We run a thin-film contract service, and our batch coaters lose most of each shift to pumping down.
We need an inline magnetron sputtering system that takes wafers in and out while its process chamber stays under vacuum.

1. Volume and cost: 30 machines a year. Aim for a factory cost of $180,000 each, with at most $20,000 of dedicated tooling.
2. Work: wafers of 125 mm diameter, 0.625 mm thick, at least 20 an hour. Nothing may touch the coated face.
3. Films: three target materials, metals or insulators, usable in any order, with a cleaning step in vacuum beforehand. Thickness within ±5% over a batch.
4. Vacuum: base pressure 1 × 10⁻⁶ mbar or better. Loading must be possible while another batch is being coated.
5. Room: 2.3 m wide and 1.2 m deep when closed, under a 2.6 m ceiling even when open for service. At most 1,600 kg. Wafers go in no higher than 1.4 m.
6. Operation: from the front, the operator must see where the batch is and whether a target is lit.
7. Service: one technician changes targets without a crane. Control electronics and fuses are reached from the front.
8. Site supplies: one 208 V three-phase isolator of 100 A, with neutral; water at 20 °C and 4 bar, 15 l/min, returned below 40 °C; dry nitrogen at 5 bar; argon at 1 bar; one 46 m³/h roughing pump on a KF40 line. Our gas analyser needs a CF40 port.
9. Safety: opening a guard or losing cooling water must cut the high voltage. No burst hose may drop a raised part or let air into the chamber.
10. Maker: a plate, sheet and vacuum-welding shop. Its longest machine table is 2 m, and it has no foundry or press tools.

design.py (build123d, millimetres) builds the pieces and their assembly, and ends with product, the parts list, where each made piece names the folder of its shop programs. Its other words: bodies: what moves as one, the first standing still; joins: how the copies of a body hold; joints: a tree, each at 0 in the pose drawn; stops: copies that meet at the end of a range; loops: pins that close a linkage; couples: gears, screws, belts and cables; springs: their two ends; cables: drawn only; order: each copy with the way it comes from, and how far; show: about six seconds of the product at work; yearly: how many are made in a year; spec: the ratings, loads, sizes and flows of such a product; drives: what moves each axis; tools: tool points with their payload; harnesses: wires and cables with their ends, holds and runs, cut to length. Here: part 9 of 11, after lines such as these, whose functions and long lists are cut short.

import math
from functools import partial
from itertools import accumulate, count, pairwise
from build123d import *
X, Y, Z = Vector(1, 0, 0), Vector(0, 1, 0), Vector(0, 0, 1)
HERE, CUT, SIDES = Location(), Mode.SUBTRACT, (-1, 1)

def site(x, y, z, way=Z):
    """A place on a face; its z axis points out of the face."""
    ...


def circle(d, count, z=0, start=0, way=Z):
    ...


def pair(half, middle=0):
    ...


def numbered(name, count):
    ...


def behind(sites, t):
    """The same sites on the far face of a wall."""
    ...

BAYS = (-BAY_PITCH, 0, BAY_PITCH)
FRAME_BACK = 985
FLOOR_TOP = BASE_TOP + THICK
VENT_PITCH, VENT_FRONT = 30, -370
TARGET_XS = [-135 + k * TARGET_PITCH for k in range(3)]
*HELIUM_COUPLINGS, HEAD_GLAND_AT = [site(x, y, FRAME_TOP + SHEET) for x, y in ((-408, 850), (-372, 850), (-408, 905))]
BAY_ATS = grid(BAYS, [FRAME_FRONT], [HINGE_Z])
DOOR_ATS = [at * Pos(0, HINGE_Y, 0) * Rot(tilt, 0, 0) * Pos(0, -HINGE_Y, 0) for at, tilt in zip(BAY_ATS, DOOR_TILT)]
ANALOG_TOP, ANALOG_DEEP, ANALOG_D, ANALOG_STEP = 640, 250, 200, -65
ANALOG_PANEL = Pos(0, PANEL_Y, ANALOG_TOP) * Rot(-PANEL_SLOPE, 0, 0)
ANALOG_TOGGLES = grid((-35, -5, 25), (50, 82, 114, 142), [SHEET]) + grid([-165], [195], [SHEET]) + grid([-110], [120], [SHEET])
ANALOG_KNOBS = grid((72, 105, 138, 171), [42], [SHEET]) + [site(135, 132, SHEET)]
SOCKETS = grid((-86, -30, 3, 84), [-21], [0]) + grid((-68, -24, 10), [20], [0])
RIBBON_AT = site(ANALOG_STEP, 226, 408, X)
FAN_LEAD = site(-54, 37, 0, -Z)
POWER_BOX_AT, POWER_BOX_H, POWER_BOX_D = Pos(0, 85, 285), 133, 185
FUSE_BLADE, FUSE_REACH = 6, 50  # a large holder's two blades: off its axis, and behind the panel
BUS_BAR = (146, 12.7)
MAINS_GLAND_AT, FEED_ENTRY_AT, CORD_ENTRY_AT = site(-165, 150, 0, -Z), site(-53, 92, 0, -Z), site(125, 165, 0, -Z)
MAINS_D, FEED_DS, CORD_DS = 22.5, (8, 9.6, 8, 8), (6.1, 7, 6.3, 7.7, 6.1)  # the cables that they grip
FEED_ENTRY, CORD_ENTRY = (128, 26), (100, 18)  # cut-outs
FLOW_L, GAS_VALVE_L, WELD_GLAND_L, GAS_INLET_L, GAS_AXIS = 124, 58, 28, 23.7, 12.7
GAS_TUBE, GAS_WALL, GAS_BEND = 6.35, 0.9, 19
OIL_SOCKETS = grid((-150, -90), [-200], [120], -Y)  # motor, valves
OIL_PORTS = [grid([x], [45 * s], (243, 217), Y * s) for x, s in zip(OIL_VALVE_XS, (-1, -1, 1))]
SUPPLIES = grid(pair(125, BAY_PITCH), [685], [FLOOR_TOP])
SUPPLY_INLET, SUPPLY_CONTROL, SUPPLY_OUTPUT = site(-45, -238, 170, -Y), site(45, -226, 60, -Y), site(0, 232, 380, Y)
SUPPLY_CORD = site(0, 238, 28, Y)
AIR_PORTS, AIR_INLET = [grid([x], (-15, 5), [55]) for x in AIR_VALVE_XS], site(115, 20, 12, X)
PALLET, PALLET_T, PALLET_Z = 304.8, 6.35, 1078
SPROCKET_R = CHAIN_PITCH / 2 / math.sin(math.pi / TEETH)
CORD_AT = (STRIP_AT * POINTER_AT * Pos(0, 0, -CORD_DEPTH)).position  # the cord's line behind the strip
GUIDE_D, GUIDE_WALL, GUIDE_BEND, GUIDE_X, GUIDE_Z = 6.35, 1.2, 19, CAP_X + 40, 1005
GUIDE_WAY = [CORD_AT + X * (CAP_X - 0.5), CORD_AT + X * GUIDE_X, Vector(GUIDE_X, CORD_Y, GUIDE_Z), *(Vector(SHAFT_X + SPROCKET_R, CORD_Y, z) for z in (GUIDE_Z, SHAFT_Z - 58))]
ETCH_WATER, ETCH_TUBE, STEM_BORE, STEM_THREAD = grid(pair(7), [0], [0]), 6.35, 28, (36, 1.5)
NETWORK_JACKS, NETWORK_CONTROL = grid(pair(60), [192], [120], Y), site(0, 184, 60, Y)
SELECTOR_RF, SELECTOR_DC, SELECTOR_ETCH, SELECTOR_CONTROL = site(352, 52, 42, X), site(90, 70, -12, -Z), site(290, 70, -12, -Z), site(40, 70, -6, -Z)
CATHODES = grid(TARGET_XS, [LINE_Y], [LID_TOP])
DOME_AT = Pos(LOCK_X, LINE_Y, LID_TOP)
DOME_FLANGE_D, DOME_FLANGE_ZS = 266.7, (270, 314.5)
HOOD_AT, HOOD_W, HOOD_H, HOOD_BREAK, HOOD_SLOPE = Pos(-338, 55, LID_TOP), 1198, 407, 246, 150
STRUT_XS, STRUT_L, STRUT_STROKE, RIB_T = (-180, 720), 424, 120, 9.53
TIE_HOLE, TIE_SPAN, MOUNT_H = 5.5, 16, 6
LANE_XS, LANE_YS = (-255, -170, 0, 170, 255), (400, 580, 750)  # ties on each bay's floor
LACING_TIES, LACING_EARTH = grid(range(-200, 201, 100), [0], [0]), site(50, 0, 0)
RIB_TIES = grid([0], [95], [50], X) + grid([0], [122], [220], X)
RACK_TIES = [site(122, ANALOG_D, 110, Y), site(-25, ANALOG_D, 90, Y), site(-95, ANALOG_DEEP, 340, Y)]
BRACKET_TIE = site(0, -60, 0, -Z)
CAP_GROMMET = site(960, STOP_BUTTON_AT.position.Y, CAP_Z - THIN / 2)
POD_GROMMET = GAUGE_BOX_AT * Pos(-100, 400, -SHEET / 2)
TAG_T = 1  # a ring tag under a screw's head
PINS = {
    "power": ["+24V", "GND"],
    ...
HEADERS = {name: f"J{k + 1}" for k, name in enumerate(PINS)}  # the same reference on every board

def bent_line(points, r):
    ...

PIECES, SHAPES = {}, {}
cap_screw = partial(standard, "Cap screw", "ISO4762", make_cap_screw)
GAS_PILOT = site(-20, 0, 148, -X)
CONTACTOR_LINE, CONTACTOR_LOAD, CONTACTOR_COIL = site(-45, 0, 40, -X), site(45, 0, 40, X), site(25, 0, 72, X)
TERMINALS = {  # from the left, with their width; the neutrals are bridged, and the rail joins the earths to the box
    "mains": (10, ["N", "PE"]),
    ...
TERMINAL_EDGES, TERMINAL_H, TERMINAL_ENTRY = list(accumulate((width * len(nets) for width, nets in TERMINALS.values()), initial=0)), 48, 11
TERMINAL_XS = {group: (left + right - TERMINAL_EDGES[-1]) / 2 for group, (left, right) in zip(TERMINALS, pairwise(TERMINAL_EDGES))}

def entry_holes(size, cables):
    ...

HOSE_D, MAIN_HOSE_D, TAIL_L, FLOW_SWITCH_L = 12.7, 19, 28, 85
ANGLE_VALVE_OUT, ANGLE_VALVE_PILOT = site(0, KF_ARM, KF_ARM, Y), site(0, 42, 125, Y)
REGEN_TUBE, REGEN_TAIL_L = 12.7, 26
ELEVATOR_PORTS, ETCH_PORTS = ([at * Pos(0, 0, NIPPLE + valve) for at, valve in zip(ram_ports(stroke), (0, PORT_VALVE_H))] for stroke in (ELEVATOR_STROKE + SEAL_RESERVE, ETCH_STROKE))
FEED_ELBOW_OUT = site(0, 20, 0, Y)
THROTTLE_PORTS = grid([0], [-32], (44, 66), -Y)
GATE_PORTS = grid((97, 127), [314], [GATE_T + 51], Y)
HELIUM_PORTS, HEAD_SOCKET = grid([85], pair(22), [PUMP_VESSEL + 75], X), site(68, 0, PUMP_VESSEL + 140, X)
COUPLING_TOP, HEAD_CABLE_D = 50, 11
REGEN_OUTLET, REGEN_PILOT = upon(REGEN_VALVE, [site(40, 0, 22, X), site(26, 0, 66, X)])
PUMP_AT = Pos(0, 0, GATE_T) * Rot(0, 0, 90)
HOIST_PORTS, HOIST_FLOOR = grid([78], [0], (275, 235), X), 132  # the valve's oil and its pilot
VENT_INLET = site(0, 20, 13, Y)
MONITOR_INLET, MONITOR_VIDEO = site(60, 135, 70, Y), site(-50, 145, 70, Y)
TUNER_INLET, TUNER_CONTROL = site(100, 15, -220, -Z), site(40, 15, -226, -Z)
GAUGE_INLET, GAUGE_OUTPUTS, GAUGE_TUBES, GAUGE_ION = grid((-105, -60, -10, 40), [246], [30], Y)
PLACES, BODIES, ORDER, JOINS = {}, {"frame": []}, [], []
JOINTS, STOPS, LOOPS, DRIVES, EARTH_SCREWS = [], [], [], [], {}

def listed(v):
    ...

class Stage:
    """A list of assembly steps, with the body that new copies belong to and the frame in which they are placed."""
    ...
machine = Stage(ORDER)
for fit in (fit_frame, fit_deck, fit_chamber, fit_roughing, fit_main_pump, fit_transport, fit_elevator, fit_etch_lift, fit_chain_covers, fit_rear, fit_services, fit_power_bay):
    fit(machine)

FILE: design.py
def copies(piece):
    shape = SHAPES[piece]()
    return [at * shape for at in PLACES[piece]]


if __name__ == "__main__":
    assembly = Compound(children=[
        *copies("Front base rail"),  # Front base rail
        *copies("Base tie"),  # Base tie
        *copies("Rear base rail"),  # Rear base rail
        *copies("Foot bush"),  # Foot bush
        *copies("Bay floor"),  # Bay floor
        *copies("Sill bar"),  # Sill bar
        *copies("Bay post"),  # Bay post
        *copies("Corner post"),  # Corner post
        *copies("Middle post"),  # Middle post
        *copies("Lacing bar"),  # Lacing bar
        *copies("Hoist lug"),  # Hoist lug
        *copies("Front top rail"),  # Front top rail
        *copies("Rear top rail"),  # Rear top rail
        *copies("End tie"),  # End tie
        *copies("Middle rail"),  # Middle rail
        *copies("Chamber tie"),  # Chamber tie
        *copies("Rear deck"),  # Rear deck
        *copies("Beam post"),  # Beam post
        *copies("Quadrant stop"),  # Quadrant stop
        *copies("Stay arc"),  # Stay arc
        *copies("Strut lug"),  # Strut lug
        *copies("Hood beam"),  # Hood beam
        *copies("Foot nut"),  # Foot nut
        *copies("Hex bolt M16x90"),  # Hex bolt M16x90
        *copies("Tube plug"),  # Tube plug
        *copies("Helium coupling"),  # Helium coupling
        *copies("Panel nut M20"),  # Panel nut M20
        *copies("Cable gland"),  # Cable gland
        *copies("Chamber floor"),  # Chamber floor
        *copies("Front wall"),  # Front wall
        *copies("Rear wall"),  # Rear wall
        *copies("Left wall"),  # Left wall
        *copies("Right wall"),  # Right wall
        *copies("Chamber rim"),  # Chamber rim
        *copies("Stub KF40x65"),  # Stub KF40x65
        *copies("Stub KF25x65"),  # Stub KF25x65
        *copies("Plunger lug"),  # Plunger lug
        *copies("Lid lug"),  # Lid lug
        *copies("Gas inlet"),  # Gas inlet
        *copies("Drive port"),  # Drive port
        *copies("Lock duct"),  # Lock duct
        *copies("Analyser stub"),  # Analyser stub
        *copies("Analyser tube"),  # Analyser tube
        *copies("Analyser flange"),  # Analyser flange
        *copies("Pump neck"),  # Pump neck
        *copies("Throttle boss"),  # Throttle boss
        *copies("Neck flange"),  # Neck flange
        *copies("Cap screw M10x16"),  # Cap screw M10x16
        *copies("O-ring 35x2.62"),  # O-ring 35x2.62
        *copies("Viewport glass"),  # Viewport glass
        *copies("Viewport cushion"),  # Viewport cushion
        *copies("Viewport ring"),  # Viewport ring
        *copies("Copper gasket"),  # Copper gasket
        *copies("Analyser blank"),  # Analyser blank
        *copies("Cap screw M6x25"),  # Cap screw M6x25
        *copies("Centering ring KF40"),  # Centering ring KF40
        *copies("Foreline"),  # Foreline
        *copies("Foreline tee"),  # Foreline tee
        *copies("Foreline nipple"),  # Foreline nipple
        *copies("Roughing valve"),  # Roughing valve
        *copies("Clamp jaw KF40"),  # Clamp jaw KF40
        *copies("Clamp nut jaw KF40"),  # Clamp nut jaw KF40
        *copies("O-ring 11x2.62"),  # O-ring 11x2.62
        *copies("Throttle shaft"),  # Throttle shaft
        *copies("Throttle clip"),  # Throttle clip
        *copies("Throttle vane"),  # Throttle vane
        *copies("Pan screw M4x8"),  # Pan screw M4x8
        *copies("Throttle actuator"),  # Throttle actuator
        *copies("Throttle rotor"),  # Throttle rotor
        *copies("Cap screw M5x16"),  # Cap screw M5x16
        *copies("O-ring 199x3.53"),  # O-ring 199x3.53
        *copies("Gate body"),  # Gate body
        *copies("Gate plate"),  # Gate plate
        *copies("Cap screw M10x35"),  # Cap screw M10x35
        *copies("Cryopump vessel"),  # Cryopump vessel
        *copies("Hex bolt M20x45"),  # Hex bolt M20x45
        *copies("Catch pan"),  # Catch pan
        *copies("Carrier track"),  # Carrier track
        *copies("Vented screw M6x30"),  # Vented screw M6x30
        *copies("Carrier"),  # Carrier
        *copies("Chain lug"),  # Chain lug
        *copies("Carrier pin"),  # Carrier pin
        *copies("Vee roller"),  # Vee roller
        *copies("Track roller"),  # Track roller
        *copies("Idler eccentric"),  # Idler eccentric
        *copies("Idler sprocket"),  # Idler sprocket
        *copies("Idler bolt"),  # Idler bolt
        *copies("Bearing outer ring"),  # Bearing outer ring
        *copies("Bearing inner ring"),  # Bearing inner ring
        *copies("Drive sprocket"),  # Drive sprocket
        *copies("Drive shaft"),  # Drive shaft
        *copies("Shaft coupling"),  # Shaft coupling
        *copies("Feedthrough housing"),  # Feedthrough housing
        *copies("Feedthrough shaft"),  # Feedthrough shaft
        *copies("Set screw M6x8"),  # Set screw M6x8
        *copies("Shaft cover"),  # Shaft cover
        *copies("O-ring 46x2.62"),  # O-ring 46x2.62
        *copies("Flat screw M4x16"),  # Flat screw M4x16
        *copies("Motor bracket"),  # Motor bracket
        *copies("Scan motor case"),  # Scan motor case
        *copies("Scan motor shaft"),  # Scan motor shaft
        *copies("Cord drum"),  # Cord drum
        *copies("Chain"),  # Chain
        *copies("Lift gland"),  # Lift gland
        *copies("Rod bush"),  # Rod bush
        *copies("O-ring 37x3.53"),  # O-ring 37x3.53
        *copies("O-ring 50x3.53"),  # O-ring 50x3.53
        *copies("Cap screw M8x25"),  # Cap screw M8x25
        *copies("Seal plate"),  # Seal plate
        *copies("Lift rod"),  # Lift rod
        *copies("Dowel 5x16"),  # Dowel 5x16
        *copies("Loop seal 378x378"),  # Loop seal 378x378
        *copies("Shelf post"),  # Shelf post
        *copies("Elevator shelf"),  # Elevator shelf
        *copies("Vented screw M8x130"),  # Vented screw M8x130
        *copies("Elevator column"),  # Elevator column
        *copies("Crosshead"),  # Crosshead
        *copies("Column bush"),  # Column bush
        *copies("Elevator cylinder"),  # Elevator cylinder
        *copies("Elevator piston"),  # Elevator piston
        *copies("Ram plate"),  # Ram plate
        *copies("Cap screw M10x45"),  # Cap screw M10x45
        *copies("Height switch"),  # Height switch
        *copies("Cap screw M12x65"),  # Cap screw M12x65
        *copies("Etch flange"),  # Etch flange
        *copies("Etch stem"),  # Etch stem
        *copies("Etch casing"),  # Etch casing
        *copies("Etch guard"),  # Etch guard
        *copies("Etch bellows"),  # Etch bellows
        *copies("Bellows foot"),  # Bellows foot
        *copies("O-ring 102x3.53"),  # O-ring 102x3.53
        *copies("Etch insulator"),  # Etch insulator
        *copies("Etch platform"),  # Etch platform
        *copies("Platform cover"),  # Platform cover
        *copies("Etch water tube"),  # Etch water tube
        *copies("Insulating bush"),  # Insulating bush
        *copies("Vented screw M6x16"),  # Vented screw M6x16
        *copies("Stem bush"),  # Stem bush
        *copies("Stem nut"),  # Stem nut
        *copies("Feed box"),  # Feed box
        *copies("Feed saddle"),  # Feed saddle
        *copies("Feed jack"),  # Feed jack
        *copies("Brass nut"),  # Brass nut
        *copies("Feed elbow"),  # Feed elbow
        *copies("Feed cover"),  # Feed cover
        *copies("Pan screw M4x10"),  # Pan screw M4x10
        *copies("Etch column"),  # Etch column
        *copies("Etch cylinder"),  # Etch cylinder
        *copies("Etch piston"),  # Etch piston
        *copies("Chain cover"),  # Chain cover
        *copies("Scan sensor"),  # Scan sensor
        *copies("Centering ring KF25"),  # Centering ring KF25
        *copies("Ion gauge"),  # Ion gauge
        *copies("Clamp jaw KF25"),  # Clamp jaw KF25
        *copies("Clamp nut jaw KF25"),  # Clamp nut jaw KF25
        *copies("Process gauge"),  # Process gauge
        *copies("Weld gland"),  # Weld gland
        *copies("Gas line"),  # Gas line
        *copies("Line clip"),  # Line clip
        *copies("Pan screw M4x45"),  # Pan screw M4x45
        *copies("Lid switch"),  # Lid switch
        *copies("Tie mount"),  # Tie mount
        *copies("Ribbon clip"),  # Ribbon clip
        *copies("Cap screw M6x16"),  # Cap screw M6x16
        *copies("Oil unit"),  # Oil unit
        *copies("DC supply"),  # DC supply
        *copies("RF generator"),  # RF generator
        *copies("Air valve bank"),  # Air valve bank
        *copies("Water manifold"),  # Water manifold
        *copies("Cap screw M6x45"),  # Cap screw M6x45
        *copies("Main water fitting"),  # Main water fitting
        *copies("Cathode water fitting"),  # Cathode water fitting
        *copies("Etch water fitting"),  # Etch water fitting
        *copies("Cathode flow switch"),  # Cathode flow switch
        *copies("Etch flow switch"),  # Etch flow switch
        *copies("Bay bracket"),  # Bay bracket
        *copies("Shelf standoff"),  # Shelf standoff
        *copies("Gas shelf"),  # Gas shelf
        *copies("Flow controller"),  # Flow controller
        *copies("Gas valve"),  # Gas valve
        *copies("Gas header"),  # Gas header
        *copies("Header plug"),  # Header plug
        *copies("Power box"),  # Power box
        *copies("Fuse panel"),  # Fuse panel
        *copies("Power box back"),  # Power box back
        *copies("Door handle"),  # Door handle
        *copies("Large fuse holder"),  # Large fuse holder
        *copies("Tapping screw 2.9x9.5"),  # Tapping screw 2.9x9.5
        *copies("Bus bar"),  # Bus bar
        *copies("Small fuse holder"),  # Small fuse holder
        *copies("Small hole plug"),  # Small hole plug
        *copies("Lit button"),  # Lit button
        *copies("Main breaker"),  # Main breaker
        *copies("Din rail"),  # Din rail
        *copies("Terminal row"),  # Terminal row
        *copies("Main contactor"),  # Main contactor
        *copies("Mains gland"),  # Mains gland
        *copies("Panel nut M32"),  # Panel nut M32
        *copies("Feed entry"),  # Feed entry
        *copies("Cord entry"),  # Cord entry
        *copies("Power box lid"),  # Power box lid
        *copies("Rating plate"),  # Rating plate
        *copies("Tapping screw 2.9x6.5"),  # Tapping screw 2.9x6.5
        *copies("Pallet"),  # Pallet
        *copies("Wafer"),  # Wafer
        *copies("Hoist cylinder"),  # Hoist cylinder
        *copies("Hoist piston"),  # Hoist piston
        *copies("Pivot pin"),  # Pivot pin
        *copies("Pivot nut"),  # Pivot nut
        *copies("Loop seal 1753x575"),  # Loop seal 1753x575
        *copies("O-ring 26x3.53"),  # O-ring 26x3.53
        *copies("Lid"),  # Lid
        *copies("Lid flag"),  # Lid flag
        *copies("Dome shell"),  # Dome shell
        *copies("Dome head"),  # Dome head
        *copies("Dome flange"),  # Dome flange
        *copies("Vent tube"),  # Vent tube
        *copies("Gauge well"),  # Gauge well
        *copies("Dome boss"),  # Dome boss
        *copies("Snout plate"),  # Snout plate
        *copies("Snout side"),  # Snout side
        *copies("Mouth flange"),  # Mouth flange
        *copies("Lock ion gauge"),  # Lock ion gauge
        *copies("Rough gauge"),  # Rough gauge
        *copies("Vent fitting"),  # Vent fitting
        *copies("Sealing screw"),  # Sealing screw
        *copies("Door switch"),  # Door switch
        *copies("Cap screw M4x25"),  # Cap screw M4x25
        *copies("Dark space shield"),  # Dark space shield
        *copies("Etch shield"),  # Etch shield
        *copies("Lid arm"),  # Lid arm
        *copies("Hoist lever"),  # Hoist lever
        *copies("Plunger body"),  # Plunger body
        *copies("Plunger pin"),  # Plunger pin
        *copies("Loop seal 161x414"),  # Loop seal 161x414
        *copies("Cathode insulator"),  # Cathode insulator
        *copies("Cathode body"),  # Cathode body
        *copies("Cathode flange"),  # Cathode flange
        *copies("Cathode handle"),  # Cathode handle
        *copies("Water riser"),  # Water riser
        *copies("Loop seal 104x366"),  # Loop seal 104x366
        *copies("Backing plate"),  # Backing plate
        *copies("Target"),  # Target
        *copies("Vented flat screw M5x20"),  # Vented flat screw M5x20
        *copies("Magnet yoke"),  # Magnet yoke
        *copies("Yoke handle"),  # Yoke handle
        *copies("Outer magnets"),  # Outer magnets
        *copies("Inner magnets"),  # Inner magnets
        *copies("Water block"),  # Water block
        *copies("Hose connector"),  # Hose connector
        *copies("Cathode box"),  # Cathode box
        *copies("Box side"),  # Box side
        *copies("Water bulkhead"),  # Water bulkhead
        *copies("Panel nut M16"),  # Panel nut M16
        *copies("Panel nut M10"),  # Panel nut M10
        *copies("Conduit"),  # Conduit
        *copies("Conduit nut"),  # Conduit nut
        *copies("Power strap"),  # Power strap
        *copies("Strap lug"),  # Strap lug
        *copies("Feed hose"),  # Feed hose
        *copies("Return hose"),  # Return hose
        *copies("Clamp bar"),  # Clamp bar
        *copies("Box cover"),  # Box cover
        *copies("Catch base"),  # Catch base
        *copies("Catch lever"),  # Catch lever
        *copies("Selector strut"),  # Selector strut
        *copies("Target selector"),  # Target selector
        *copies("Matching network"),  # Matching network
        *copies("Hood magnet"),  # Hood magnet
        *copies("Pivot block"),  # Pivot block
        *copies("Load door"),  # Load door
        *copies("Door pane"),  # Door pane
        *copies("Pane cushion"),  # Pane cushion
        *copies("Window ring"),  # Window ring
        *copies("Load door pull"),  # Load door pull
        *copies("Flat screw M4x12"),  # Flat screw M4x12
        *copies("Loop seal 358x126"),  # Loop seal 358x126
        *copies("Door arm"),  # Door arm
        *copies("Flat screw M5x20"),  # Flat screw M5x20
        *copies("Hardened dowel 6x40"),  # Hardened dowel 6x40
        *copies("Gas spring tube"),  # Gas spring tube
        *copies("Gas spring rod"),  # Gas spring rod
        *copies("Shoulder screw 10x25"),  # Shoulder screw 10x25
        *copies("Hood"),  # Hood
        *copies("Hood rib"),  # Hood rib
        *copies("Tuner frame"),  # Tuner frame
        *copies("Screen pod"),  # Screen pod
        *copies("Pod cheek"),  # Pod cheek
        *copies("Hood cheek"),  # Hood cheek
        *copies("Earth tab"),  # Earth tab
        *copies("Grommet 20x2.3"),  # Grommet 20x2.3
        *copies("Screen bezel"),  # Screen bezel
        *copies("Pan screw M3x6"),  # Pan screw M3x6
        *copies("Gauge controller"),  # Gauge controller
        *copies("Gauge display"),  # Gauge display
        *copies("Readout case"),  # Readout case
        *copies("Readout display"),  # Readout display
        *copies("Pan screw M3x10"),  # Pan screw M3x10
        *copies("Monitor cradle"),  # Monitor cradle
        *copies("Monitor base"),  # Monitor base
        *copies("Monitor case"),  # Monitor case
        *copies("Monitor screen"),  # Monitor screen
        *copies("Tuner bezel"),  # Tuner bezel
        *copies("Tuner case"),  # Tuner case
        *copies("Pan screw M5x10"),  # Pan screw M5x10
        *copies("Hood handle"),  # Hood handle
        *copies("Hood switch"),  # Hood switch
        *copies("Hood buffer"),  # Hood buffer
        *copies("Hood hinge fixed leaf"),  # Hood hinge fixed leaf
        *copies("Hood hinge moving leaf"),  # Hood hinge moving leaf
        *copies("Station strip"),  # Station strip
        *copies("Pointer track"),  # Pointer track
        *copies("Pointer"),  # Pointer
        *copies("Jog button"),  # Jog button
        *copies("Panel nut M6"),  # Panel nut M6
        *copies("Toggle switch"),  # Toggle switch
        *copies("Upright spacer"),  # Upright spacer
        *copies("Upright"),  # Upright
        *copies("End panel"),  # End panel
        *copies("End cap"),  # End cap
        *copies("Cap cheek"),  # Cap cheek
        *copies("Inner cap cheek"),  # Inner cap cheek
        *copies("Cap foot"),  # Cap foot
        *copies("Cord reel"),  # Cord reel
        *copies("Grommet 20x1.5"),  # Grommet 20x1.5
        *copies("Button cheek"),  # Button cheek
        *copies("Cord guide"),  # Cord guide
        *copies("Stop button"),  # Stop button
        *copies("Panel nut M22"),  # Panel nut M22
        *copies("Rear cover"),  # Rear cover
        *copies("Card pocket"),  # Card pocket
        *copies("Status cards"),  # Status cards
        *copies("Loading cards"),  # Loading cards
        *copies("Rack angle"),  # Rack angle
        *copies("Sill plate"),  # Sill plate
        *copies("Left door"),  # Left door
        *copies("Door hinge moving leaf"),  # Door hinge moving leaf
        *copies("Door hinge fixed leaf"),  # Door hinge fixed leaf
        *copies("Latch body"),  # Latch body
        *copies("Latch slide"),  # Latch slide
        *copies("Analog chassis"),  # Analog chassis
        *copies("Rack floor"),  # Rack floor
        *copies("Rack lip"),  # Rack lip
        *copies("Panel ledge"),  # Panel ledge
        *copies("Stay arm"),  # Stay arm
        *copies("Snap standoff"),  # Snap standoff
        *copies("Standoff"),  # Standoff
        *copies("Analog board"),  # Analog board
        *copies("Logic supply"),  # Logic supply
        *copies("Socket plate"),  # Socket plate
        *copies("Circular socket"),  # Circular socket
        *copies("Circular plug"),  # Circular plug
        *copies("Gauge plate"),  # Gauge plate
        *copies("Oval socket"),  # Oval socket
        *copies("Large hole plug"),  # Large hole plug
        *copies("Thermocouple jack"),  # Thermocouple jack
        *copies("Test jack"),  # Test jack
        *copies("Ribbon header"),  # Ribbon header
        *copies("Access plate"),  # Access plate
        *copies("Rack fan"),  # Rack fan
        *copies("Analog panel"),  # Analog panel
        *copies("Potentiometer"),  # Potentiometer
        *copies("Control knob"),  # Control knob
        *copies("Edge meter"),  # Edge meter
        *copies("Smoked window"),  # Smoked window
        *copies("Kick strip"),  # Kick strip
        *copies("Rivet 3x5.76"),  # Rivet 3x5.76
        *copies("Stay spring"),  # Stay spring
        *copies("Friction washer"),  # Friction washer
        *copies("Middle door"),  # Middle door
        *copies("Computer chassis"),  # Computer chassis
        *copies("Processor board"),  # Processor board
        *copies("Appliance inlet"),  # Appliance inlet
        *copies("Key board"),  # Key board
        *copies("Grey key"),  # Grey key
        *copies("Blue key"),  # Blue key
        *copies("Black key"),  # Black key
        *copies("Cream key"),  # Cream key
        *copies("Red key"),  # Red key
        *copies("Key panel"),  # Key panel
        *copies("Switch panel"),  # Switch panel
        *copies("Switch well"),  # Switch well
        *copies("Key switch"),  # Key switch
        *copies("Thumb screw"),  # Thumb screw
        *copies("Gas panel"),  # Gas panel
        *copies("Gas switch"),  # Gas switch
        *copies("Panel nut M12"),  # Panel nut M12
        *copies("Right door"),  # Right door
        *copies("Door quadrant"),  # Door quadrant
        *copies("Damper tube"),  # Damper tube
        *copies("Damper rod"),  # Damper rod
        *copies("Foreline panel"),  # Foreline panel
        *copies("Rear panel"),  # Rear panel
    ])

SHAFT_RATIO = -math.degrees(1 / SPROCKET_R)  # degrees of the drive shaft for each millimetre of scan
POINTER_ENDS = [listed(CORD_AT + X * x) for x in pair(PALLET / 2, TARGET_XS[0])]
LOCK_PUMP_AT = DOME_AT * Pos(0, 0, DOME_FLANGE_ZS[1]) * PUMP_AT
HELIUM_WAYS = (
    [((-463, 725, 1902), (0.55, 0.25, -0.8)), ((-416, 725, 1720), (0, 0, -1)), ((-421, 730, 1590), (0, 0.1, -1))],
    [((-592, 725, 1884), (0.5, 0.3, -0.8)), ((-525, 725, 1766), (0.45, 0, -0.9)), ((-465, 730, 1640), (0.3, 0.2, -0.9))],
)


def helium_hose(port, way, coupling):
    start, end = (LOCK_PUMP_AT * port).position, coupling.position + Z * COUPLING_TOP
    return {"d": 14, "finish": "stainless", "through": [["lid", listed(start), [0, 1, 0]], *(["lid", list(p), list(v)] for p, v in way), ["frame", listed(end), [0, 0, -1]]]}


def guided_cord():
    edges = bent_line(GUIDE_WAY, GUIDE_BEND).order_edges()
    return [["frame", listed(edge @ end), listed(edge % end)] for edge in edges.filter_by(GeomType.LINE) for end in (0, 1)]


def place(copy):
    piece, number = copy.rsplit("-", 1)
    return PLACES[piece][int(number) - 1]


def end_on(copy, port, by, **more):
    """A line's end at a site of that copy."""
    at = place(copy) * port
    return {"on": copy, "by": by, "at": listed(at.position), "out": listed(Plane(at).z_dir), **more}


def harness(name, kind, d, ends, run, holds=None, **more):
    first, last = ends
    return {"name": name, "ends": ends, "holds": holds or {}, "runs": [[first, *run, last]], "cables": [{"kind": kind, "d": d, "from": first, "to": last, **more}]}


def hose_pair(name, kind, d, valve, outlets, load, ports, runs):
    """The two lines of a cylinder."""
    return [
        harness(f"{name} {line}", kind, d, {"valve": end_on(valve, outlet, "fitting"), "load": end_on(load, port, "fitting")}, run)
        for line, outlet, port, run in zip("AB", outlets, ports, runs)
    ]


def oil_hoses(name, section, load, ports, *runs):
    return hose_pair(f"{name} oil", "hydraulic hose 12x6", 12, "Oil unit-1", OIL_PORTS[section], load, ports, runs)


def air_hoses(name, section, load, ports, *runs):
    return hose_pair(f"{name} air", "black PU hose 6x4", 6, "Air valve bank-1", AIR_PORTS[section], load, ports, runs)


def site_end(x, z=160):
    """A line leaves by the slot of a rear panel."""
    return {"by": "open", "at": [x, FRAME_BACK + 15, z], "out": [0, -1, 0]}


def cold_head_cable(name, head, x, run, holds=None):
    ends = {"head": end_on(head, HEAD_SOCKET, "M23 6", fitted_in_place=True), "compressor": site_end(x)}
    return harness(name, "4x1 grey flex cable", HEAD_CABLE_D, ends, run, holds, amps=1)


def hose_end(end):
    """A copy and its port; a number stands for the site's end."""
    return end_on(*end, "fitting") if isinstance(end, tuple) else site_end(end)


def hose_line(kind, d, name, source, load, *run):
    return harness(name, kind, d, {"source": hose_end(source), "load": hose_end(load)}, list(run))


def loom(name, kind, d, sources, leads, gather, trunk, part, loads, tails):
    """Hoses in one spiral wrap, from the hold where they gather to the one where they part."""
    pairs = [(f"source {k + 1}", f"load {k + 1}") for k in range(len(loads))]
    return {
        "name": name,
        "ends": {key: hose_end(end) for keys, *ends in zip(pairs, sources, loads) for key, end in zip(keys, ends)},
        "holds": {"gather": gather, "part": part},
        "runs": [*([a, lead, "gather"] for (a, _), lead in zip(pairs, leads)), {"via": ["gather", *trunk, "part"], "cover": "spiral"}, *(["part", *tail, b] for (_, b), tail in zip(pairs, tails))],
        "cables": [{"kind": kind, "d": d, "from": a, "to": b} for a, b in pairs],
    }


def tied(spot, along, d):
    """A cable tie round a bundle of that diameter; the spot is a copy and a site on it."""
    copy, at = spot
    return {"tie": copy, "at": listed((at * Pos(0, 0, d / 2 + 0.5)).position), "along": listed(along.normalized())}


def on_copy(copy, at):
    return copy, place(copy) * at


def on_mount(number):
    return on_copy(f"Tie mount-{number}", Pos(0, 0, MOUNT_H))


def on_floor(bay, lane, row):
    return f"Bay floor-{bay + 1}", site(BAYS[bay] + LANE_XS[lane], LANE_YS[row], FLOOR_TOP)


def on_vents(bay, column, row):
    """Behind one of the floor's vents, counted from the middle and from the front."""
    return on_copy(f"Bay floor-{bay + 1}", Pos(VENT_PITCH * column, VENT_FRONT + VENT_PITCH * (row + 0.5), 0))


def on_bar(number, k):
    return on_copy(f"Lacing bar-{number}", LACING_TIES[k])


cathode_water = partial(hose_line, "red EPDM hose 12.7x9.5", HOSE_D)
etch_water = partial(hose_line, "white PE hose 6.35x4.3", ETCH_TUBE)
regen_hose = partial(hose_line, "grey corrugated stainless hose 12.7x10", REGEN_TUBE)
helium_line = partial(hose_line, "grey braided stainless hose 14x8", 14)


def bank_outlet(k):
    """One of the bank's 3/2 valves; the bank runs on dry nitrogen."""
    return "Air valve bank-1", AIR_PORTS[2 + k // 2][k % 2]


def pilot(name, outlet, load, *run):
    return hose_line("black PU hose 6x4", 6, name, bank_outlet(outlet), load, *run)


TAIL, SWITCH_TAIL, BULKHEAD_TAIL, NIPPLE_TAIL = Pos(0, 0, TAIL_L), Pos(0, 0, FLOW_SWITCH_L), site(0, 0, -12, -Z), Pos(0, 0, REGEN_TAIL_L)
HARNESSES = [
    *oil_hoses("Elevator", 0, "Elevator cylinder-1", ELEVATOR_PORTS, [350], [300]),
    *oil_hoses("Etch lift", 1, "Etch cylinder-1", ETCH_PORTS, *([length, [-380, 590, z], [200, 590, z], [350, 390, z + 60]] for length, z in ((1355, 400), (1300, 350)))),
    *oil_hoses("Hoist", 2, "Hoist cylinder-1", HOIST_PORTS, [1040, [-330, 860, 430], [-60, 830, 700], [-50, 800, 900]], [1000, [-330, 890, 400], [-65, 870, 660], [-65, 835, 860]]),
    loom(
        "Throttle air", "black PU hose 6x4", 6, [("Air valve bank-1", at) for at in AIR_PORTS[9]], [142] * 2,
        {"at": [125, 720, 315], "along": [0.35, 0.2, 0.9]}, [610, [190, 750, 720]], tied(on_mount(3), -Y, 14),
        [("Throttle actuator-1", at) for at in THROTTLE_PORTS], [[278, [x, 490, 755]] for x in (180, 202)],
    ),
    *air_hoses("Main gate", 1, "Gate body-1", GATE_PORTS, *([545, [x, 815, 560]] for x in (-90, -120))),
    *air_hoses("Lock gate", 0, "Gate body-2", GATE_PORTS, *([length, [-330, y - 140, 600], [-530, y, 860], [-540, y, 1150], [-500, y - 90, 1520]] for length, y in ((1745, 855), (1745, 875)))),
    hose_line("black PU hose 8x6", 8, "Nitrogen supply", 80, ("Air valve bank-1", AIR_INLET), 345, [165, 770, 145], [110, 890, 150]),
    pilot("Lock vent", 0, ("Vent fitting-1", VENT_INLET), 1905, [-300, 680, 620], [-640, 700, 790], [-670, 705, 1000], [-780, 720, 1280], [-860, 580, 1460]),
    pilot("Lock pump pilot", 1, ("Cryopump vessel-2", REGEN_PILOT), 2425, [-300, 760, 540], [-560, 860, 650], [-645, 860, 700], [-665, 860, 800], [-680, 850, 1200], [-690, 770, 1650], [-672, 600, 1930]),
    pilot("Lock roughing pilot", 2, ("Roughing valve-1", ANGLE_VALVE_PILOT), 1150, [-280, 720, 580], [-520, 810, 790]),
    pilot("Chamber roughing pilot", 3, ("Roughing valve-2", ANGLE_VALVE_PILOT), 1050, [-280, 745, 560], [-500, 835, 800], [-555, 830, 920]),
    pilot("Main pump pilot", 4, ("Cryopump vessel-1", REGEN_PILOT), 260, [20, 640, 280]),
    loom(
        "Gas pilots", "black PU hose 6x4", 6, [bank_outlet(k) for k in range(8, 11)], [185, 188, 177],
        {"at": [110, 660, 340], "along": [0.5, -0.3, 0.8]}, [670, [290, 590, 620]], tied(on_mount(1), -Y, 15),
        [(f"Gas valve-{k + 1}", GAS_PILOT) for k in range(3)],
        [[425 - 42 * k, [360 + 15 * k, 220 + 35 * k, 838]] for k in range(3)],
    ),
    loom(
        "Gas supplies", "grey corrugated stainless hose 6.35x4", GAS_TUBE, [120, 108, 96], [435] * 3,
        tied(on_floor(1, 3, 1), -Y, 15), [510, [230, 420, 260]], {"at": [285, 340, 520], "along": [0, -0.3, 1]},
        [(f"Weld gland-{k + 6}", Pos(0, 0, WELD_GLAND_L)) for k in range(3)], [[310], [280], [255]],
    ),
    cathode_water("Cathode feed", ("Cathode water fitting-1", TAIL), ("Water bulkhead-1", BULKHEAD_TAIL), 1150, [-60, 850, 600], [-100, 810, 930], [-180, 770, 1090], [-215, 735, 1185]),
    *(cathode_water(f"Cathode link {k + 1}", (f"Water bulkhead-{2 * k + 2}", BULKHEAD_TAIL), (f"Water bulkhead-{2 * k + 3}", BULKHEAD_TAIL), 425, [x + 56, 790, 1218]) for k, x in enumerate(TARGET_XS[:2])),
    cathode_water("Cathode return", ("Water bulkhead-6", BULKHEAD_TAIL), ("Cathode flow switch-1", SWITCH_TAIL), 1180, [318, 770, 1160], [305, 865, 900], [150, 860, 560]),
    etch_water("Etch feed", ("Etch water fitting-1", TAIL), ("Feed elbow-1", FEED_ELBOW_OUT), 1200, [60, 890, 450], [330, 740, 600], [560, 590, 650]),
    etch_water("Etch return", ("Feed elbow-2", FEED_ELBOW_OUT), ("Etch flow switch-1", SWITCH_TAIL), 1110, [580, 610, 650], [340, 765, 590], [110, 885, 440]),
    regen_hose("Main pump roughing", ("Cryopump vessel-1", REGEN_OUTLET), ("Foreline nipple-2", NIPPLE_TAIL), 940, [20, 610, 400], [-170, 620, 520], [-390, 700, 740], [-470, 755, 840]),
    regen_hose("Lock pump roughing", ("Cryopump vessel-2", REGEN_OUTLET), ("Foreline nipple-1", NIPPLE_TAIL), 1295, [-680, 600, 1880], [-720, 750, 1650], [-760, 790, 1200], [-755, 765, 1000]),
    *(helium_line(f"Main pump helium {k + 1}", -150 + 25 * k, ("Cryopump vessel-1", at), 580, [-160 + 25 * k, 700, 215 + 15 * k]) for k, at in enumerate(HELIUM_PORTS)),
    cold_head_cable("Main cold head", "Cryopump vessel-1", 55, [560, [130, 680, 200], [150, 860, 170]]),
    cold_head_cable(
        "Lock cold head", "Cryopump vessel-2", -545,
        [1405, [-607, 660, 2010], [-584, 770, 1828], [-557, 775, 1724], [-545, 780, 1650], [-430, 885, 1150], "deck", 835, [-520, 905, 450], [-545, 905, 260]],
        {"deck": {"by": "Cable gland-1", "at": listed(HEAD_GLAND_AT.position + Z * 8), "along": [0, 0, -1]}},
    ),
]


# ---------------------------------------------------------------- wiring: what lies inside the racks
CORE_COLOURS = ["black", "red", "blue", "orange", "yellow", "brown", "violet", "grey", "pink"]
NET_COLOURS = {"PE": "green-yellow", "N": "white", "GND": "black", "+24V": "red"}
PHASES, QUARTER = numbered("L", 3), Rot(0, 0, 90)
LAID_LAST = "@right door"  # before the rear panels go on
BOX_WIRED = "Cord entry-1"  # the power box gets its tails on the bench, before its lid


def colour_of(net, pin):
    return NET_COLOURS.get(net, CORE_COLOURS[(pin - 1) % len(CORE_COLOURS)])


def rear(depth):
    """The lugs on the back of a panel part."""
    return site(0, 0, -depth, -Z)


class Harness:
    """Points and ways are in the frame `at`. Each end lists its nets from pin 1 on, and wires and cores join the pins that share one."""

    def __init__(self, name, at=HERE, after=LAID_LAST):
        self.frame, self.nets, self.taken = Stage([], at=at), {}, []
        self.form = {"name": name, "after": after, "ends": {}, "holds": {}, "runs": [], "wires": [], "cables": []}
        HARNESSES.append(self.form)

    def add_end(self, name, nets, end):
        self.nets[name], self.form["ends"][name] = list(nets), end
        return name

    def end(self, copy, port, by, nets, name=None, **more):
        return self.add_end(name or copy, nets, end_on(copy, port, by, row=listed(Plane(place(copy) * port).x_dir), **more))

    def header(self, board, name, **more):
        return self.add_end(f"{board} {name}", PINS[name], {"board": f"{board}-1", "ref": HEADERS[name], **more})

    def loose_end(self, name, by, point, along, nets, **more):
        return self.add_end(name, nets, {"by": by, "at": self.frame.point(point), "along": self.frame.way(along), **more})

    def ring(self, screw, d, out):
        """An earth wire's tag under the head of that screw."""
        face = place(screw) * Pos(0, 0, -TAG_T)
        return self.add_end(screw.replace(".", ","), ["PE"], {"on": screw, "by": f"ring M{d}", "at": listed(face.position), "out": self.frame.way(out), "row": listed(Plane(face).z_dir)})

    def earth_tab(self, number):
        return self.end(f"Earth tab-{number}", Pos(0, 0, 4), "spade 6.3", ["PE"])

    def terminals(self, group, side):
        """A group's entries in the power box: -1 at the front, 1 at the back."""
        width, nets = TERMINALS[group]
        return self.end("Terminal row-1", Pos(TERMINAL_XS[group], side * TERMINAL_ENTRY, TERMINAL_H), "ferrule", nets, f"{group} terminals", pitch=width, after=BOX_WIRED)

    def hold(self, name, hold):
        self.form["holds"][name] = hold
        return name

    def fork(self, name, point, along, **more):
        return self.hold(name, {"at": self.frame.point(point), "along": self.frame.way(along), **more})

    def tape(self, name, copy, point, along, **more):
        return self.fork(name, point, along, by="tape", on=copy, **more)

    def tie(self, name, spot, along, d):
        return self.hold(name, tied(spot, along, d))

    def grip(self, name, copy, at=HERE, **more):
        at = place(copy) * at
        return self.hold(name, {"by": copy, "at": listed(at.position), "along": listed(Plane(at).z_dir), **more})

    def run(self, *stops, **how):
        """Ends and holds in turn, with the free length to the next and the points by which it is led."""
        via = [self.frame.point(stop) if isinstance(stop, tuple) else stop for stop in stops]
        self.form["runs"].append({"via": via, **how} if how else via)

    def comb(self, ends, stub, reach=20):
        """A spine behind a row of parts with a branch to each; what comes back is its first breakout."""
        ats, outs = ([Vector(self.form["ends"][end][key]) for end in ends] for key in ("at", "out"))
        ways = [(b - a).normalized() for a, b in pairwise(ats)]
        spots = [at + (out - way * 0.75) * reach for at, out, way in zip(ats, outs, [*ways, ways[-1]])]
        forks = [self.hold(f"to {end}", {"at": listed(spot), "along": listed(way)}) for end, spot, way in zip(ends, spots, ways)]
        for k, (a, b) in enumerate(pairwise(spots)):
            link = math.ceil(1.03 * (b - a).length)
            self.run(forks[k], stub, ends[k])
            self.run(forks[k], *((link, forks[k + 1]) if k + 1 < len(forks) else (link + stub, ends[-1])))
        return forks[0]

    def wires(self, size, amps, *ends):
        """Each pin is wired from the nearest end before it that has its net."""
        for k, end in enumerate(ends):
            for pin, net in enumerate(self.nets[end], 1):
                for source in [other for other in ends[:k] if net in self.nets[other]][-1:]:
                    first = self.free_pin(source, net)
                    self.form["wires"].append([net, f"{source}.{first}", f"{end}.{pin}", f"{size} {colour_of(net, first)}", 0 if net == "PE" else amps])

    def free_pin(self, end, net):
        """Of the pins with that net, the one with the fewest wires so far."""
        pin = min((pin for pin, other in enumerate(self.nets[end], 1) if other == net), key=lambda pin: self.taken.count((end, pin)))
        self.taken.append((end, pin))
        return pin

    def cable(self, kind, amps, source, load, only=None, heavy=(), **more):
        """It has a core for each net that its two ends share; the heavy nets take 0.34 mm2."""
        shared = [(net, self.free_pin(source, net), pin) for pin, net in enumerate(self.nets[load], 1) if net in (only or self.nets[source])]
        cores = [[net, str(first), str(pin), colour_of(net, pin) + " 0.34 mm2" * (net in heavy), 0 if net == "PE" else amps] for net, first, pin in shared]
        self.ready_made(f"{len(cores)}x{kind} cable", source, load, cores=cores, **more)

    def stripped(self, header, body, point, along, parts):
        """A cable from a board to a panel: its jacket ends at the point, and its cores go on to the parts."""
        cores = self.loose_end("cores", "strip", point, along, dict.fromkeys(self.nets[header]), body=body)
        self.cable("0.14 grey", 0.05, header, cores)
        self.wires("0.14 mm2", 0.05, cores, *parts)
        return cores

    def ready_made(self, kind, source, load, **more):
        self.form["cables"].append({"kind": kind, "from": source, "to": load, **more})


BOX_AT = BAY_ATS[2] * POWER_BOX_AT
BREAKER_LINE, BREAKER_LOAD = (site(0, y, -65, -Z) for y in pair(12))
FEED_HOLES, CORD_HOLES = entry_holes(FEED_ENTRY, FEED_DS), entry_holes(CORD_ENTRY, CORD_DS)
FUSE_COLUMNS = ["DC", "RF", "OIL", "ROUGHING", "GROUP"]  # 10, 16, 10, 10 and 10 A
FUSE_ROWS = [  # the small fuses, 6.3 A at most: what feeds each, and what it feeds
    [("LIVE1", "CONTROL"), ("GROUP1", "RACK"), ("GROUP1", "FAN")],
    [("GROUP2", "COMPUTER"), ("GROUP2", "SPARE1")],
    [("GROUP3", "MONITOR"), ("GROUP3", "TUNER"), ("GROUP3", "GAUGES")],
    [("GROUP3", "SPARE2"), ("GROUP3", "SPARE3")],
]


def fuse_column(h, name):
    first, blade = 3 * FUSE_COLUMNS.index(name), site(0, FUSE_BLADE, -FUSE_REACH, -Z)
    return [h.end(f"Large fuse holder-{first + k}", blade, "solder", [net], after=BOX_WIRED) for k, net in enumerate(numbered(name, 3), 1)]


def wire_mains():
    """From the site through the breaker and the contactor to the three bus bars."""
    live, switched = numbered("LIVE", 3), numbered("BUS", 3)
    h = Harness("Mains", BOX_AT)
    nets = [*PHASES, "N", "PE"]
    wall, cores = h.add_end("site", nets, site_end(150)), h.loose_end("cores", "strip", MAINS_GLAND_AT.position + Z * 16, Z, nets)
    breaker, row = h.end("Main breaker-1", BREAKER_LINE, "ferrule", PHASES, pitch=19, after=BOX_WIRED), h.terminals("mains", -1)
    floor = [h.tie(f"floor {k}", on_floor(2, 0, k), Y, MAINS_D) for k in (2, 1)]
    h.run(wall, 350, floor[0], 170, floor[1], 535, h.grip("gland", "Mains gland-1", Pos(0, 0, 13)), 30, cores, 101, breaker)
    h.run(cores, 370, (-135, 160, 100), (20, 130, 112), row)
    h.cable("16 black", 42, wall, cores, d=MAINS_D)
    h.wires("16 mm2", 42, cores, breaker)
    h.wires("16 mm2", 8, cores, row)

    h = Harness("Contactor", BOX_AT, BOX_WIRED)
    ends = h.end("Main breaker-1", BREAKER_LOAD, "ferrule", live, pitch=19), h.end("Main contactor-1", CONTACTOR_LINE, "ferrule", live[::-1], pitch=17.5)
    h.run(ends[0], 120, ends[1])
    h.wires("16 mm2", 42, *ends)

    h = Harness("Bus", BOX_AT, BOX_WIRED)
    poles = h.end("Main contactor-1", CONTACTOR_LOAD, "ferrule", switched, pitch=17.5)
    for k, length in enumerate((115, 110, 135)):
        bar = h.end(f"Bus bar-{k + 1}", site(52, BUS_BAR[1] / 2, 0, Y), "solder", [switched[k]])
        h.run(poles, length, bar)
        h.wires("16 mm2", 42, poles, bar)


def wire_fuses():
    """The 120 V groups, and the contactor's coil: the stop button and OFF break its line, ON makes it, and its own contact holds it."""
    h = Harness("Small fuses", BOX_AT, BOX_WIRED)
    numbers = count(1)
    rows = [[h.end(f"Small fuse holder-{next(numbers)}", rear(36) * QUARTER, "solder", nets, pitch=6) for nets in row] for row in FUSE_ROWS]
    groups, outlets = fuse_column(h, "GROUP"), [h.terminals(group, -1) for group in ("rack", "computer", "hood", "stop", "spare")]
    on = h.end("Lit button-1", rear(30), "solder", ["READY", "COIL", "N"], pitch=4)
    off = h.end("Lit button-2", rear(30), "solder", ["RELEASED", "READY", "N"], pitch=4)
    coil = h.end("Main contactor-1", CONTACTOR_COIL, "spade 6.3", ["READY", "COIL", "N"], pitch=15)
    tap = h.end("Main breaker-1", site(-19, 20.5, -55, Y), "spade 6.3", ["LIVE1"])
    left, right = h.fork("left", (50, 72, 108), X), h.fork("right", (80, 72, 108), X)
    h.run(left, 31, right)
    for end, *way in ((tap, 265, (-150, 66, 122), (0, 72, 122)), (coil, 120), (groups[0], 95), (groups[1], 51), (groups[2], 75, (10, 66, 114)), (off, 51), (on, 80)):
        h.run(end, *way, left)
    for row, length in zip(rows, (90, 70, 110, 110)):
        h.run(right, length, h.comb(row[::-1], 26))
    for outlet, length in zip(outlets, (75, 90, 110, 125, 140)):
        h.run(right, length, outlet)
    fuses = sum(rows, [])
    h.wires("1.5 mm2", 6, tap, *groups, *fuses)
    for fuse in fuses:
        for outlet in outlets:
            h.wires("1 mm2", 6, fuse, outlet)
    h.wires("0.75 mm2", 0.3, outlets[0], outlets[3], off, on, coil)

def feed(h, name, size, amps, earth, load, lengths):
    """A three-phase cable from a column of fuses; what comes back is its grip in the box's floor."""
    k, nets = FUSE_COLUMNS.index(name), h.nets[load]
    cores = h.loose_end(f"{name} cores", "strip", (FEED_ENTRY_AT * FEED_HOLES[k]).position + Z * 12, Z, nets)
    grip, ends = h.grip(f"{name} grip", "Feed entry-1", FEED_HOLES[k]), [*fuse_column(h, name), h.terminals(*earth)]
    h.run(grip, 12, cores)
    for end, length in zip(ends, lengths):
        h.run(cores, length, end)
    h.cable(f"{size} black", amps, cores, load, d=FEED_DS[k])
    h.wires(f"{size} mm2", amps, cores, *ends)
    return grip


def wire_feeds():
    nets = {name: [*numbered(name, 3), "PE"] for name in FUSE_COLUMNS}
    h = Harness("DC mains")
    cord = h.end("DC supply-1", SUPPLY_CORD, "lead", [*PHASES, "PE"])
    wall = h.add_end("site", [*PHASES, "PE"], site_end(SUPPLIES[0].position.X))
    h.run(wall, 78, cord)
    h.cable("10 black", 34, wall, cord, d=16.6)

    h = Harness("DC feed", BOX_AT)  # its fans, and its contactor's coil, which the stop button so drops
    load = h.end("DC supply-1", SUPPLY_INLET, "M23 4", nets["DC"])
    h.run(feed(h, "DC", 1.5, 1, ("first earth", -1), load, (56, 84, 130, 255)), 310, load)

    h = Harness("RF feed", BOX_AT)
    load = h.end("RF generator-1", SUPPLY_INLET, "M23 4", nets["RF"])
    h.run(feed(h, "RF", 2.5, 9, ("second earth", -1), load, (51, 85, 130, 230)), 345, load)

    h = Harness("Pump feeds", BOX_AT)
    oil, pump = h.end("Oil unit-1", OIL_SOCKETS[0], "M23 4", nets["OIL"]), h.add_end("roughing pump", nets["ROUGHING"], site_end(-740))
    ties = [h.tie(f"floor {k + 1}", on_vents(bay, column, 2), X, 14) for k, (bay, column) in enumerate(((2, -7), (1, 3), (1, -6), (0, 6), (0, -1)))]
    h.run(feed(h, "OIL", 1.5, 6.5, ("mains", 1), oil, (51, 85, 130, 160)), 440, ties[0])
    h.run(feed(h, "ROUGHING", 1.5, 5, ("first earth", 1), pump, (52, 85, 130, 140)), 460, ties[0])
    h.run(ties[0], 320, ties[1], 280, ties[2], 260, ties[3], 220, ties[4], cover="ties")
    h.run(ties[4], 360, oil)
    h.run(ties[4], 340, h.tie("side 1", on_floor(0, 0, 0), Y, 8), 365, h.tie("side 2", on_floor(0, 0, 2), Y, 8), 310, pump)


RACK_SOCKETS = ["hood", "flows", "gas steps", "scan", "generators", "valves", "lifts", "gauges", "inlet"]
SOCKET_CUPS = [HERE, *circle(7.5, 6), *circle(15, 12)]
SOCKET_PINS = {name: nets[:len(SOCKET_CUPS)] for name, nets in PINS.items()} | {"scan": [*PINS["scan"], "GND"], "inlet": TERMINALS["rack"][1], "hood": [*PINS["hood"], "HOOD_SHUT"]}
SOCKET_COPIES = dict(zip(RACK_SOCKETS, numbered("Circular socket-", len(SOCKETS)) + numbered("Oval socket-", 2)))
SUPPLY_MAINS, SUPPLY_24V = (site(92, y, 18) * QUARTER for y in pair(20))


def socket_cups(h, name):
    copy, nets = SOCKET_COPIES[name], SOCKET_PINS[name]
    cups = {str(pin): listed((place(copy) * rear(10) * at).position) for pin, at in enumerate(SOCKET_CUPS[:len(nets)], 1)}
    return h.end(copy, rear(10), "solder", nets, f"{name} socket", pins=cups)


def rack_plug(h, name):
    number = RACK_SOCKETS.index(name) + 1
    return h.end(SOCKET_COPIES[name], Pos(0, 0, 44), "M23 19", SOCKET_PINS[name], f"{name} plug", drawn=f"Circular plug-{number}", keyed="by a coding pin", fitted_in_place=True)


def wire_logic_supply(name, number, board, at, length):
    h = Harness(f"{name} 24 V", at, f"Logic supply-{number}")
    ends = h.end(f"Logic supply-{number}", SUPPLY_24V, "ferrule", PINS["power"], pitch=9.5), h.header(board, "power")
    h.run(ends[0], length, ends[1], cover="twisted")
    h.wires("0.75 mm2", 5, *ends)


def wire_analog_rack():
    door, board, last = DOOR_ATS[0], "Analog board", SOCKET_COPIES["inlet"]
    wire_logic_supply("Rack", 1, board, door, 315)
    h = Harness("Rack mains", door, last)
    inlet, tab = socket_cups(h, "inlet"), h.earth_tab(2)
    supply, fan = h.end("Logic supply-1", SUPPLY_MAINS, "ferrule", ["RACK", "N", "PE"], pitch=9.5), h.end("Rack fan-1", FAN_LEAD, "solder", ["FAN", "N"], pitch=4)
    for end, length, amps in ((fan, 155, 0.2), (tab, 110, 0), (supply, 245, 5.5)):
        h.run(inlet, length, end, cover="sleeve")
        h.wires("1 mm2", amps, inlet, end)

    h = Harness("Rack sockets", door, last)
    low, high = h.fork("board", (-120, 135, 470), X + Z), h.fork("plate", (-75, 125, 492), X)  # over the flat cable
    h.run(low, 53, high, cover="ties")
    for name, (lead, *tail) in zip(RACK_SOCKETS, ((300, 95), (240, 140), (145, 170), (200, 255), (140, 95), (90, 140), (115, 175), (310,))):
        header, cups = h.header(board, name), socket_cups(h, name)
        h.run(header, lead, low if tail else cups)
        if tail:
            h.run(high, *tail, cups)
        h.cable("0.14 grey", 0.3, header, cups, heavy=("SCAN+", "SCAN-"))
    jacks = [h.end(f"Test jack-{k}", rear(7), "solder", [net, "GND"], pitch=3) for k, net in enumerate(("DC_VOLTS", "DC_AMPS", "RF_WATTS"), 1)]
    h.run("generators socket", 150, h.comb(jacks, 26))
    h.wires("AWG26", 0.01, "generators socket", *jacks)

    h = Harness("Thermocouple", door, last)
    ends = h.header(board, "couple"), h.end("Thermocouple jack-1", rear(16), "screw", PINS["couple"], pitch=11)
    h.run(ends[0], 560, (-110, 70, 205), (20, 100, 250), (100, 110, 420), ends[1])
    h.cable("0.25 yellow", 0.01, *ends)  # type K extension cable

    h = Harness("Rack bus", door, last)
    ends = h.header(board, "bus", exit=h.frame.way(X)), h.end("Ribbon header-1", rear(8) * QUARTER, "IDC 50", PINS["bus"], exit=h.frame.way(-Y))
    h.run(ends[0], 404, *((ANALOG_STEP - 10.7, y, z) for y, z in ((56, 284), (120, 284), (120, RIBBON_AT.position.Z))), ends[1], dressed=True)
    h.ready_made("ribbon 50-way", *ends)

    h = Harness("Rack toggles", door * ANALOG_PANEL, last)
    header = h.header(board, "toggles")
    nets = PINS["toggles"]
    toggles = [h.end(f"Toggle switch-{k + 2}", rear(10) * QUARTER, "solder", [nets[2 * k], "GND", nets[2 * k + 1]], pitch=4.7) for k in range(len(ANALOG_TOGGLES))]
    cores = h.stripped(header, "left door", (-62, 25, -42), X, toggles)
    h.run(header, 225, cores)
    for first, length in ((0, 34), (4, 65), (8, 95)):
        h.run(cores, length, h.comb(toggles[first:first + 4], 26))
    h.run(cores, 105, h.comb(toggles[:11:-1], 26))

    h = Harness("Rack knobs", door, last)
    header = h.header(board, "knobs")
    pots = [h.end(f"Potentiometer-{k + 1}", rear(19) * QUARTER, "solder", ["+2V5", f"KNOB{k + 1}", "GND"], pitch=5) for k in range(len(ANALOG_KNOBS))]
    meters = [h.end(f"Edge meter-{k}", rear(40), "solder", [f"METER{k}", "GND"], pitch=12) for k in (1, 2)]
    cores = h.stripped(header, "left door", (45, 65, 530), Z, pots + meters)
    h.run(header, 495, (-110, 60, 228), (20, 80, 290), cores)
    for end, length in ((h.comb(pots[:4], 26), 70), (pots[4], 150), (meters[0], 110), (meters[1], 180)):
        h.run(cores, length, end)


def wire_computer():
    door, board, last = DOOR_ATS[1], "Processor board", "Appliance inlet-1"
    wire_logic_supply("Computer", 2, board, door, 190)
    h, nets = Harness("Computer mains", door, last), TERMINALS["computer"][1]
    inlet, tab = h.end(last, rear(17), "spade 4.8", nets, pitch=7), h.earth_tab(3)
    supply = h.end("Logic supply-2", SUPPLY_MAINS, "ferrule", nets, pitch=9.5)
    for end, length in ((tab, 80), (supply, 105)):
        h.run(inlet, length, end, cover="sleeve")
        h.wires("1 mm2", 1, inlet, end)

    h = Harness("Computer bus", door, last)
    ends = h.header(board, "bus", exit=h.frame.way(-Y)), h.end("Ribbon header-2", rear(8) * QUARTER, "IDC 50", PINS["bus"], exit=h.frame.way(-Y))
    h.run(ends[0], 110, ends[1])
    h.ready_made("ribbon 50-way", *ends)

    h = Harness("Keys", door, "@key board")
    ends = h.header(board, "keys"), h.header("Key board", "keys")
    h.run(ends[0], 105, ends[1], cover="twisted")
    h.wires("AWG26", 0.05, *ends)

    h = Harness("Switch well", door, "@key board")
    header = h.header(board, "well")
    toggles = [h.end(f"Toggle switch-{k}", rear(10) * QUARTER, "solder", [net, "GND"], pitch=4.7) for k, net in ((16, "RESET"), (17, "DIAGNOSTIC"))]
    lock, lamp = h.end("Key switch-1", rear(30), "solder", [*numbered("KEY", 3), "GND"], pitch=3), h.end("Lit button-3", rear(30), "solder", ["LAMP", "+24V"], pitch=6)
    cores = h.stripped(header, "middle door", (-82, 70, 495), Z, [*toggles, lock, lamp])
    h.run(header, 175, cores)
    for end in (*toggles, lock, lamp):
        h.run(cores, 85, end)


def wire_cords():
    """120 V to both racks, and the stop button's line."""
    h = Harness("Rack cord")
    row, plug = h.terminals("rack", 1), rack_plug(h, "inlet")
    ties = [h.tie(f"floor {k + 1}", on_vents(bay, column, 0), X, CORD_DS[1]) for k, (bay, column) in enumerate(((2, -7), (0, 5)))]
    foot = h.tie("rack", on_copy("Analog chassis-1", RACK_TIES[1]), Plane(DOOR_ATS[0]).z_dir, CORD_DS[1])
    slack = (215, 104, 125), (125, 95, 10), (50, 104, 110), (20, 150, 140), (-30, 175, 137), (-75, 150, 140), (-100, 104, 110), (-150, 95, 15), (-210, 104, 125)
    h.run(row, 161, h.grip("entry", "Cord entry-1", CORD_HOLES[1]), 555, ties[0], 1285, *slack, ties[1])
    h.run(ties[1], 450, (-540, 155, 150), (-640, 185, 175), (-665, 215, 250), foot, 235, tuple((DOOR_ATS[0] * Pos(10, 250, 220)).position), plug)
    h.cable("1 grey flex", 5.5, row, plug, d=CORD_DS[1])

    h = Harness("Computer cord")
    row = h.terminals("computer", 1)
    plug = h.end("Appliance inlet-1", Pos(0, 0, 3), "C13", h.nets[row])
    h.run(row, 140, h.grip("entry", "Cord entry-1", CORD_HOLES[2]), 550, h.tie("floor", on_vents(2, -7, 4), X, CORD_DS[2]), 735, (215, 275, 175), (200, 370, 270), plug)
    h.cable("1 grey flex", 1, row, plug, d=CORD_DS[2])

    h = Harness("Stop button")
    row = h.terminals("stop", 1)
    button = h.end("Stop button-1", site(0, -10.5, -35, -Y), "ferrule", h.nets[row], pitch=6)
    side = h.tie("bracket", on_copy("Bay bracket-2", BRACKET_TIE), Z, CORD_DS[4])
    h.run(row, 140, h.grip("entry", "Cord entry-1", CORD_HOLES[4]), 350, (830, 200, 410), side, 480, tuple(CAP_GROMMET.position + Y * 3), button)
    h.cable("1 grey", 0.3, row, button, d=CORD_DS[4])


def wire_hood():
    """120 V to the hood's three units by a cord with a moulded fork, the frame's earth wire, and the tuner's line to the network."""
    h = Harness("Hood cord")
    row, earth = h.terminals("hood", 1), h.terminals("second earth", 1)
    fork, tab, stud = h.loose_end("fork", "splice", (60, 505, 1565), -Y, h.nets[row], body="hood"), h.earth_tab(1), h.ring(EARTH_SCREWS["frame"][0], 6, X)
    units = [("Monitor case-1", MONITOR_INLET, "C13", "MONITOR"), ("Tuner case-1", TUNER_INLET, "C13", "TUNER"), ("Gauge controller-1", GAUGE_INLET, "M12 power 3", "GAUGES")]
    monitor, tuner, gauges = (h.end(copy, port, plug, [net, "N", "PE"], fitted_in_place=plug != "C13") for copy, port, plug, net in units)
    control, network = h.end("Tuner case-1", TUNER_CONTROL, "D-sub 15", [], "tuner control"), h.end("Matching network-1", NETWORK_CONTROL, "D-sub 15", [])
    floor, bar = h.tie("vents", on_vents(2, -3, 5), X, 12), h.tie("lower bar", on_bar(1, 4), Z, 12)
    rib, roof = h.tie("rib", on_copy("Hood rib-2", *behind(RIB_TIES[:1], RIB_T)), Z, 13), h.tie("roof", on_mount(6), Y, 13)
    h.run(row, 189, h.grip("cord entry", "Cord entry-1", CORD_HOLES[3]), 480, floor)
    h.run(earth, 125, h.grip("earth entry", "Cord entry-1", CORD_HOLES[0]), 445, floor)
    h.run(floor, 440, h.tie("lane", on_floor(1, 4, 1), Y, 12), 505, bar, cover="ties")
    h.run(bar, 160, stud)
    h.run(bar, 680, (240, 918, 600), (560, 915, 665), h.tie("upper bar", on_bar(3, 2), Z, 8), 662, (600, 880, 890), (630, 885, 1120), rib)
    h.run(network, 580, (680, 800, 1150), rib)
    h.run(rib, 180, h.tie("rib top", on_copy("Hood rib-2", *behind(RIB_TIES[1:], RIB_T)), Z, 13), 870, (400, 850, 1560), roof, cover="ties")
    h.run(roof, 360, (30, 450, 1420), control)
    h.run(roof, 56, fork, 105, tab)
    h.run(fork, 93, monitor)
    h.run(fork, 320, (80, 440, 1420), tuner)
    h.run(fork, 390, tuple((HOOD_AT * POD_GROMMET * Pos(-3, 0, 0)).position), gauges)
    h.cable("1 grey flex", 1, row, fork, d=CORD_DS[3])
    for plug in (monitor, tuner, gauges):
        h.cable("0.75 grey", 0.5, fork, plug)
    h.wires("1 mm2", 0, fork, tab)
    h.wires("10 mm2", 0, earth, stud)
    h.ready_made("15x0.14 screened grey flex cable", control, network, d=7, amps=0.5)


def wire_earths():
    h = Harness("Lid earth")
    ends = h.ring(EARTH_SCREWS["frame"][1], 6, Z), h.ring(EARTH_SCREWS["lid"][0], 6, Z / 2 - X)
    h.run(ends[0], 945, (0, 870, 890), (-110, 760, 1260), (-9, 655, 1335), ends[1])
    h.wires("6 mm2 flex", 0, *ends)
    for number, at in enumerate(CATHODES, 1):
        h = Harness(f"Cathode box {number} earth", at, f"@cathode box {number}")
        wall, lid = (h.ring(screw, d, out) for screw, d, out in zip(EARTH_SCREWS[number], (3, 4), (-X - Z, X)))
        h.run(wall, 78, lid, cover="shrink")
        h.wires("2.5 mm2 flex", 0, wall, lid)


def coax(name, amps, source, load, tie, *way, **more):
    h = Harness(name)
    ends = [h.end(*source, "BNC", [], amps=amps, **more), h.end(*load, "BNC", [], amps=amps)]
    if tie:
        h.tie("frame", *tie, 10)
    h.run(ends[0], *way, ends[1])
    h.ready_made("RG-393 coax", *ends, d=9.9)


def wire_generators():
    up, (network_in, network_out) = listed(Z), (("Matching network-1", at) for at in NETWORK_JACKS)
    coax("DC output", 20, ("DC supply-1", SUPPLY_OUTPUT), ("Target selector-1", SELECTOR_DC), (on_bar(3, 1), Z), 250, "frame", 685, (495, 875, 900), exit=up)
    coax("RF output", 6, ("RF generator-1", SUPPLY_OUTPUT), network_in, (on_bar(3, 3), Z), 250, "frame", 795, (690, 880, 900), (650, 760, 1260), (650, 650, 1295), exit=up)
    coax("RF to selector", 20, network_out, ("Target selector-1", SELECTOR_RF), None, 285)
    coax("RF to etch", 20, ("Target selector-1", SELECTOR_ETCH), ("Feed jack-1", Pos(0, 0, 18)), (on_mount(2), Y), 720, (560, 850, 1020), (585, 810, 880), "frame", 465)
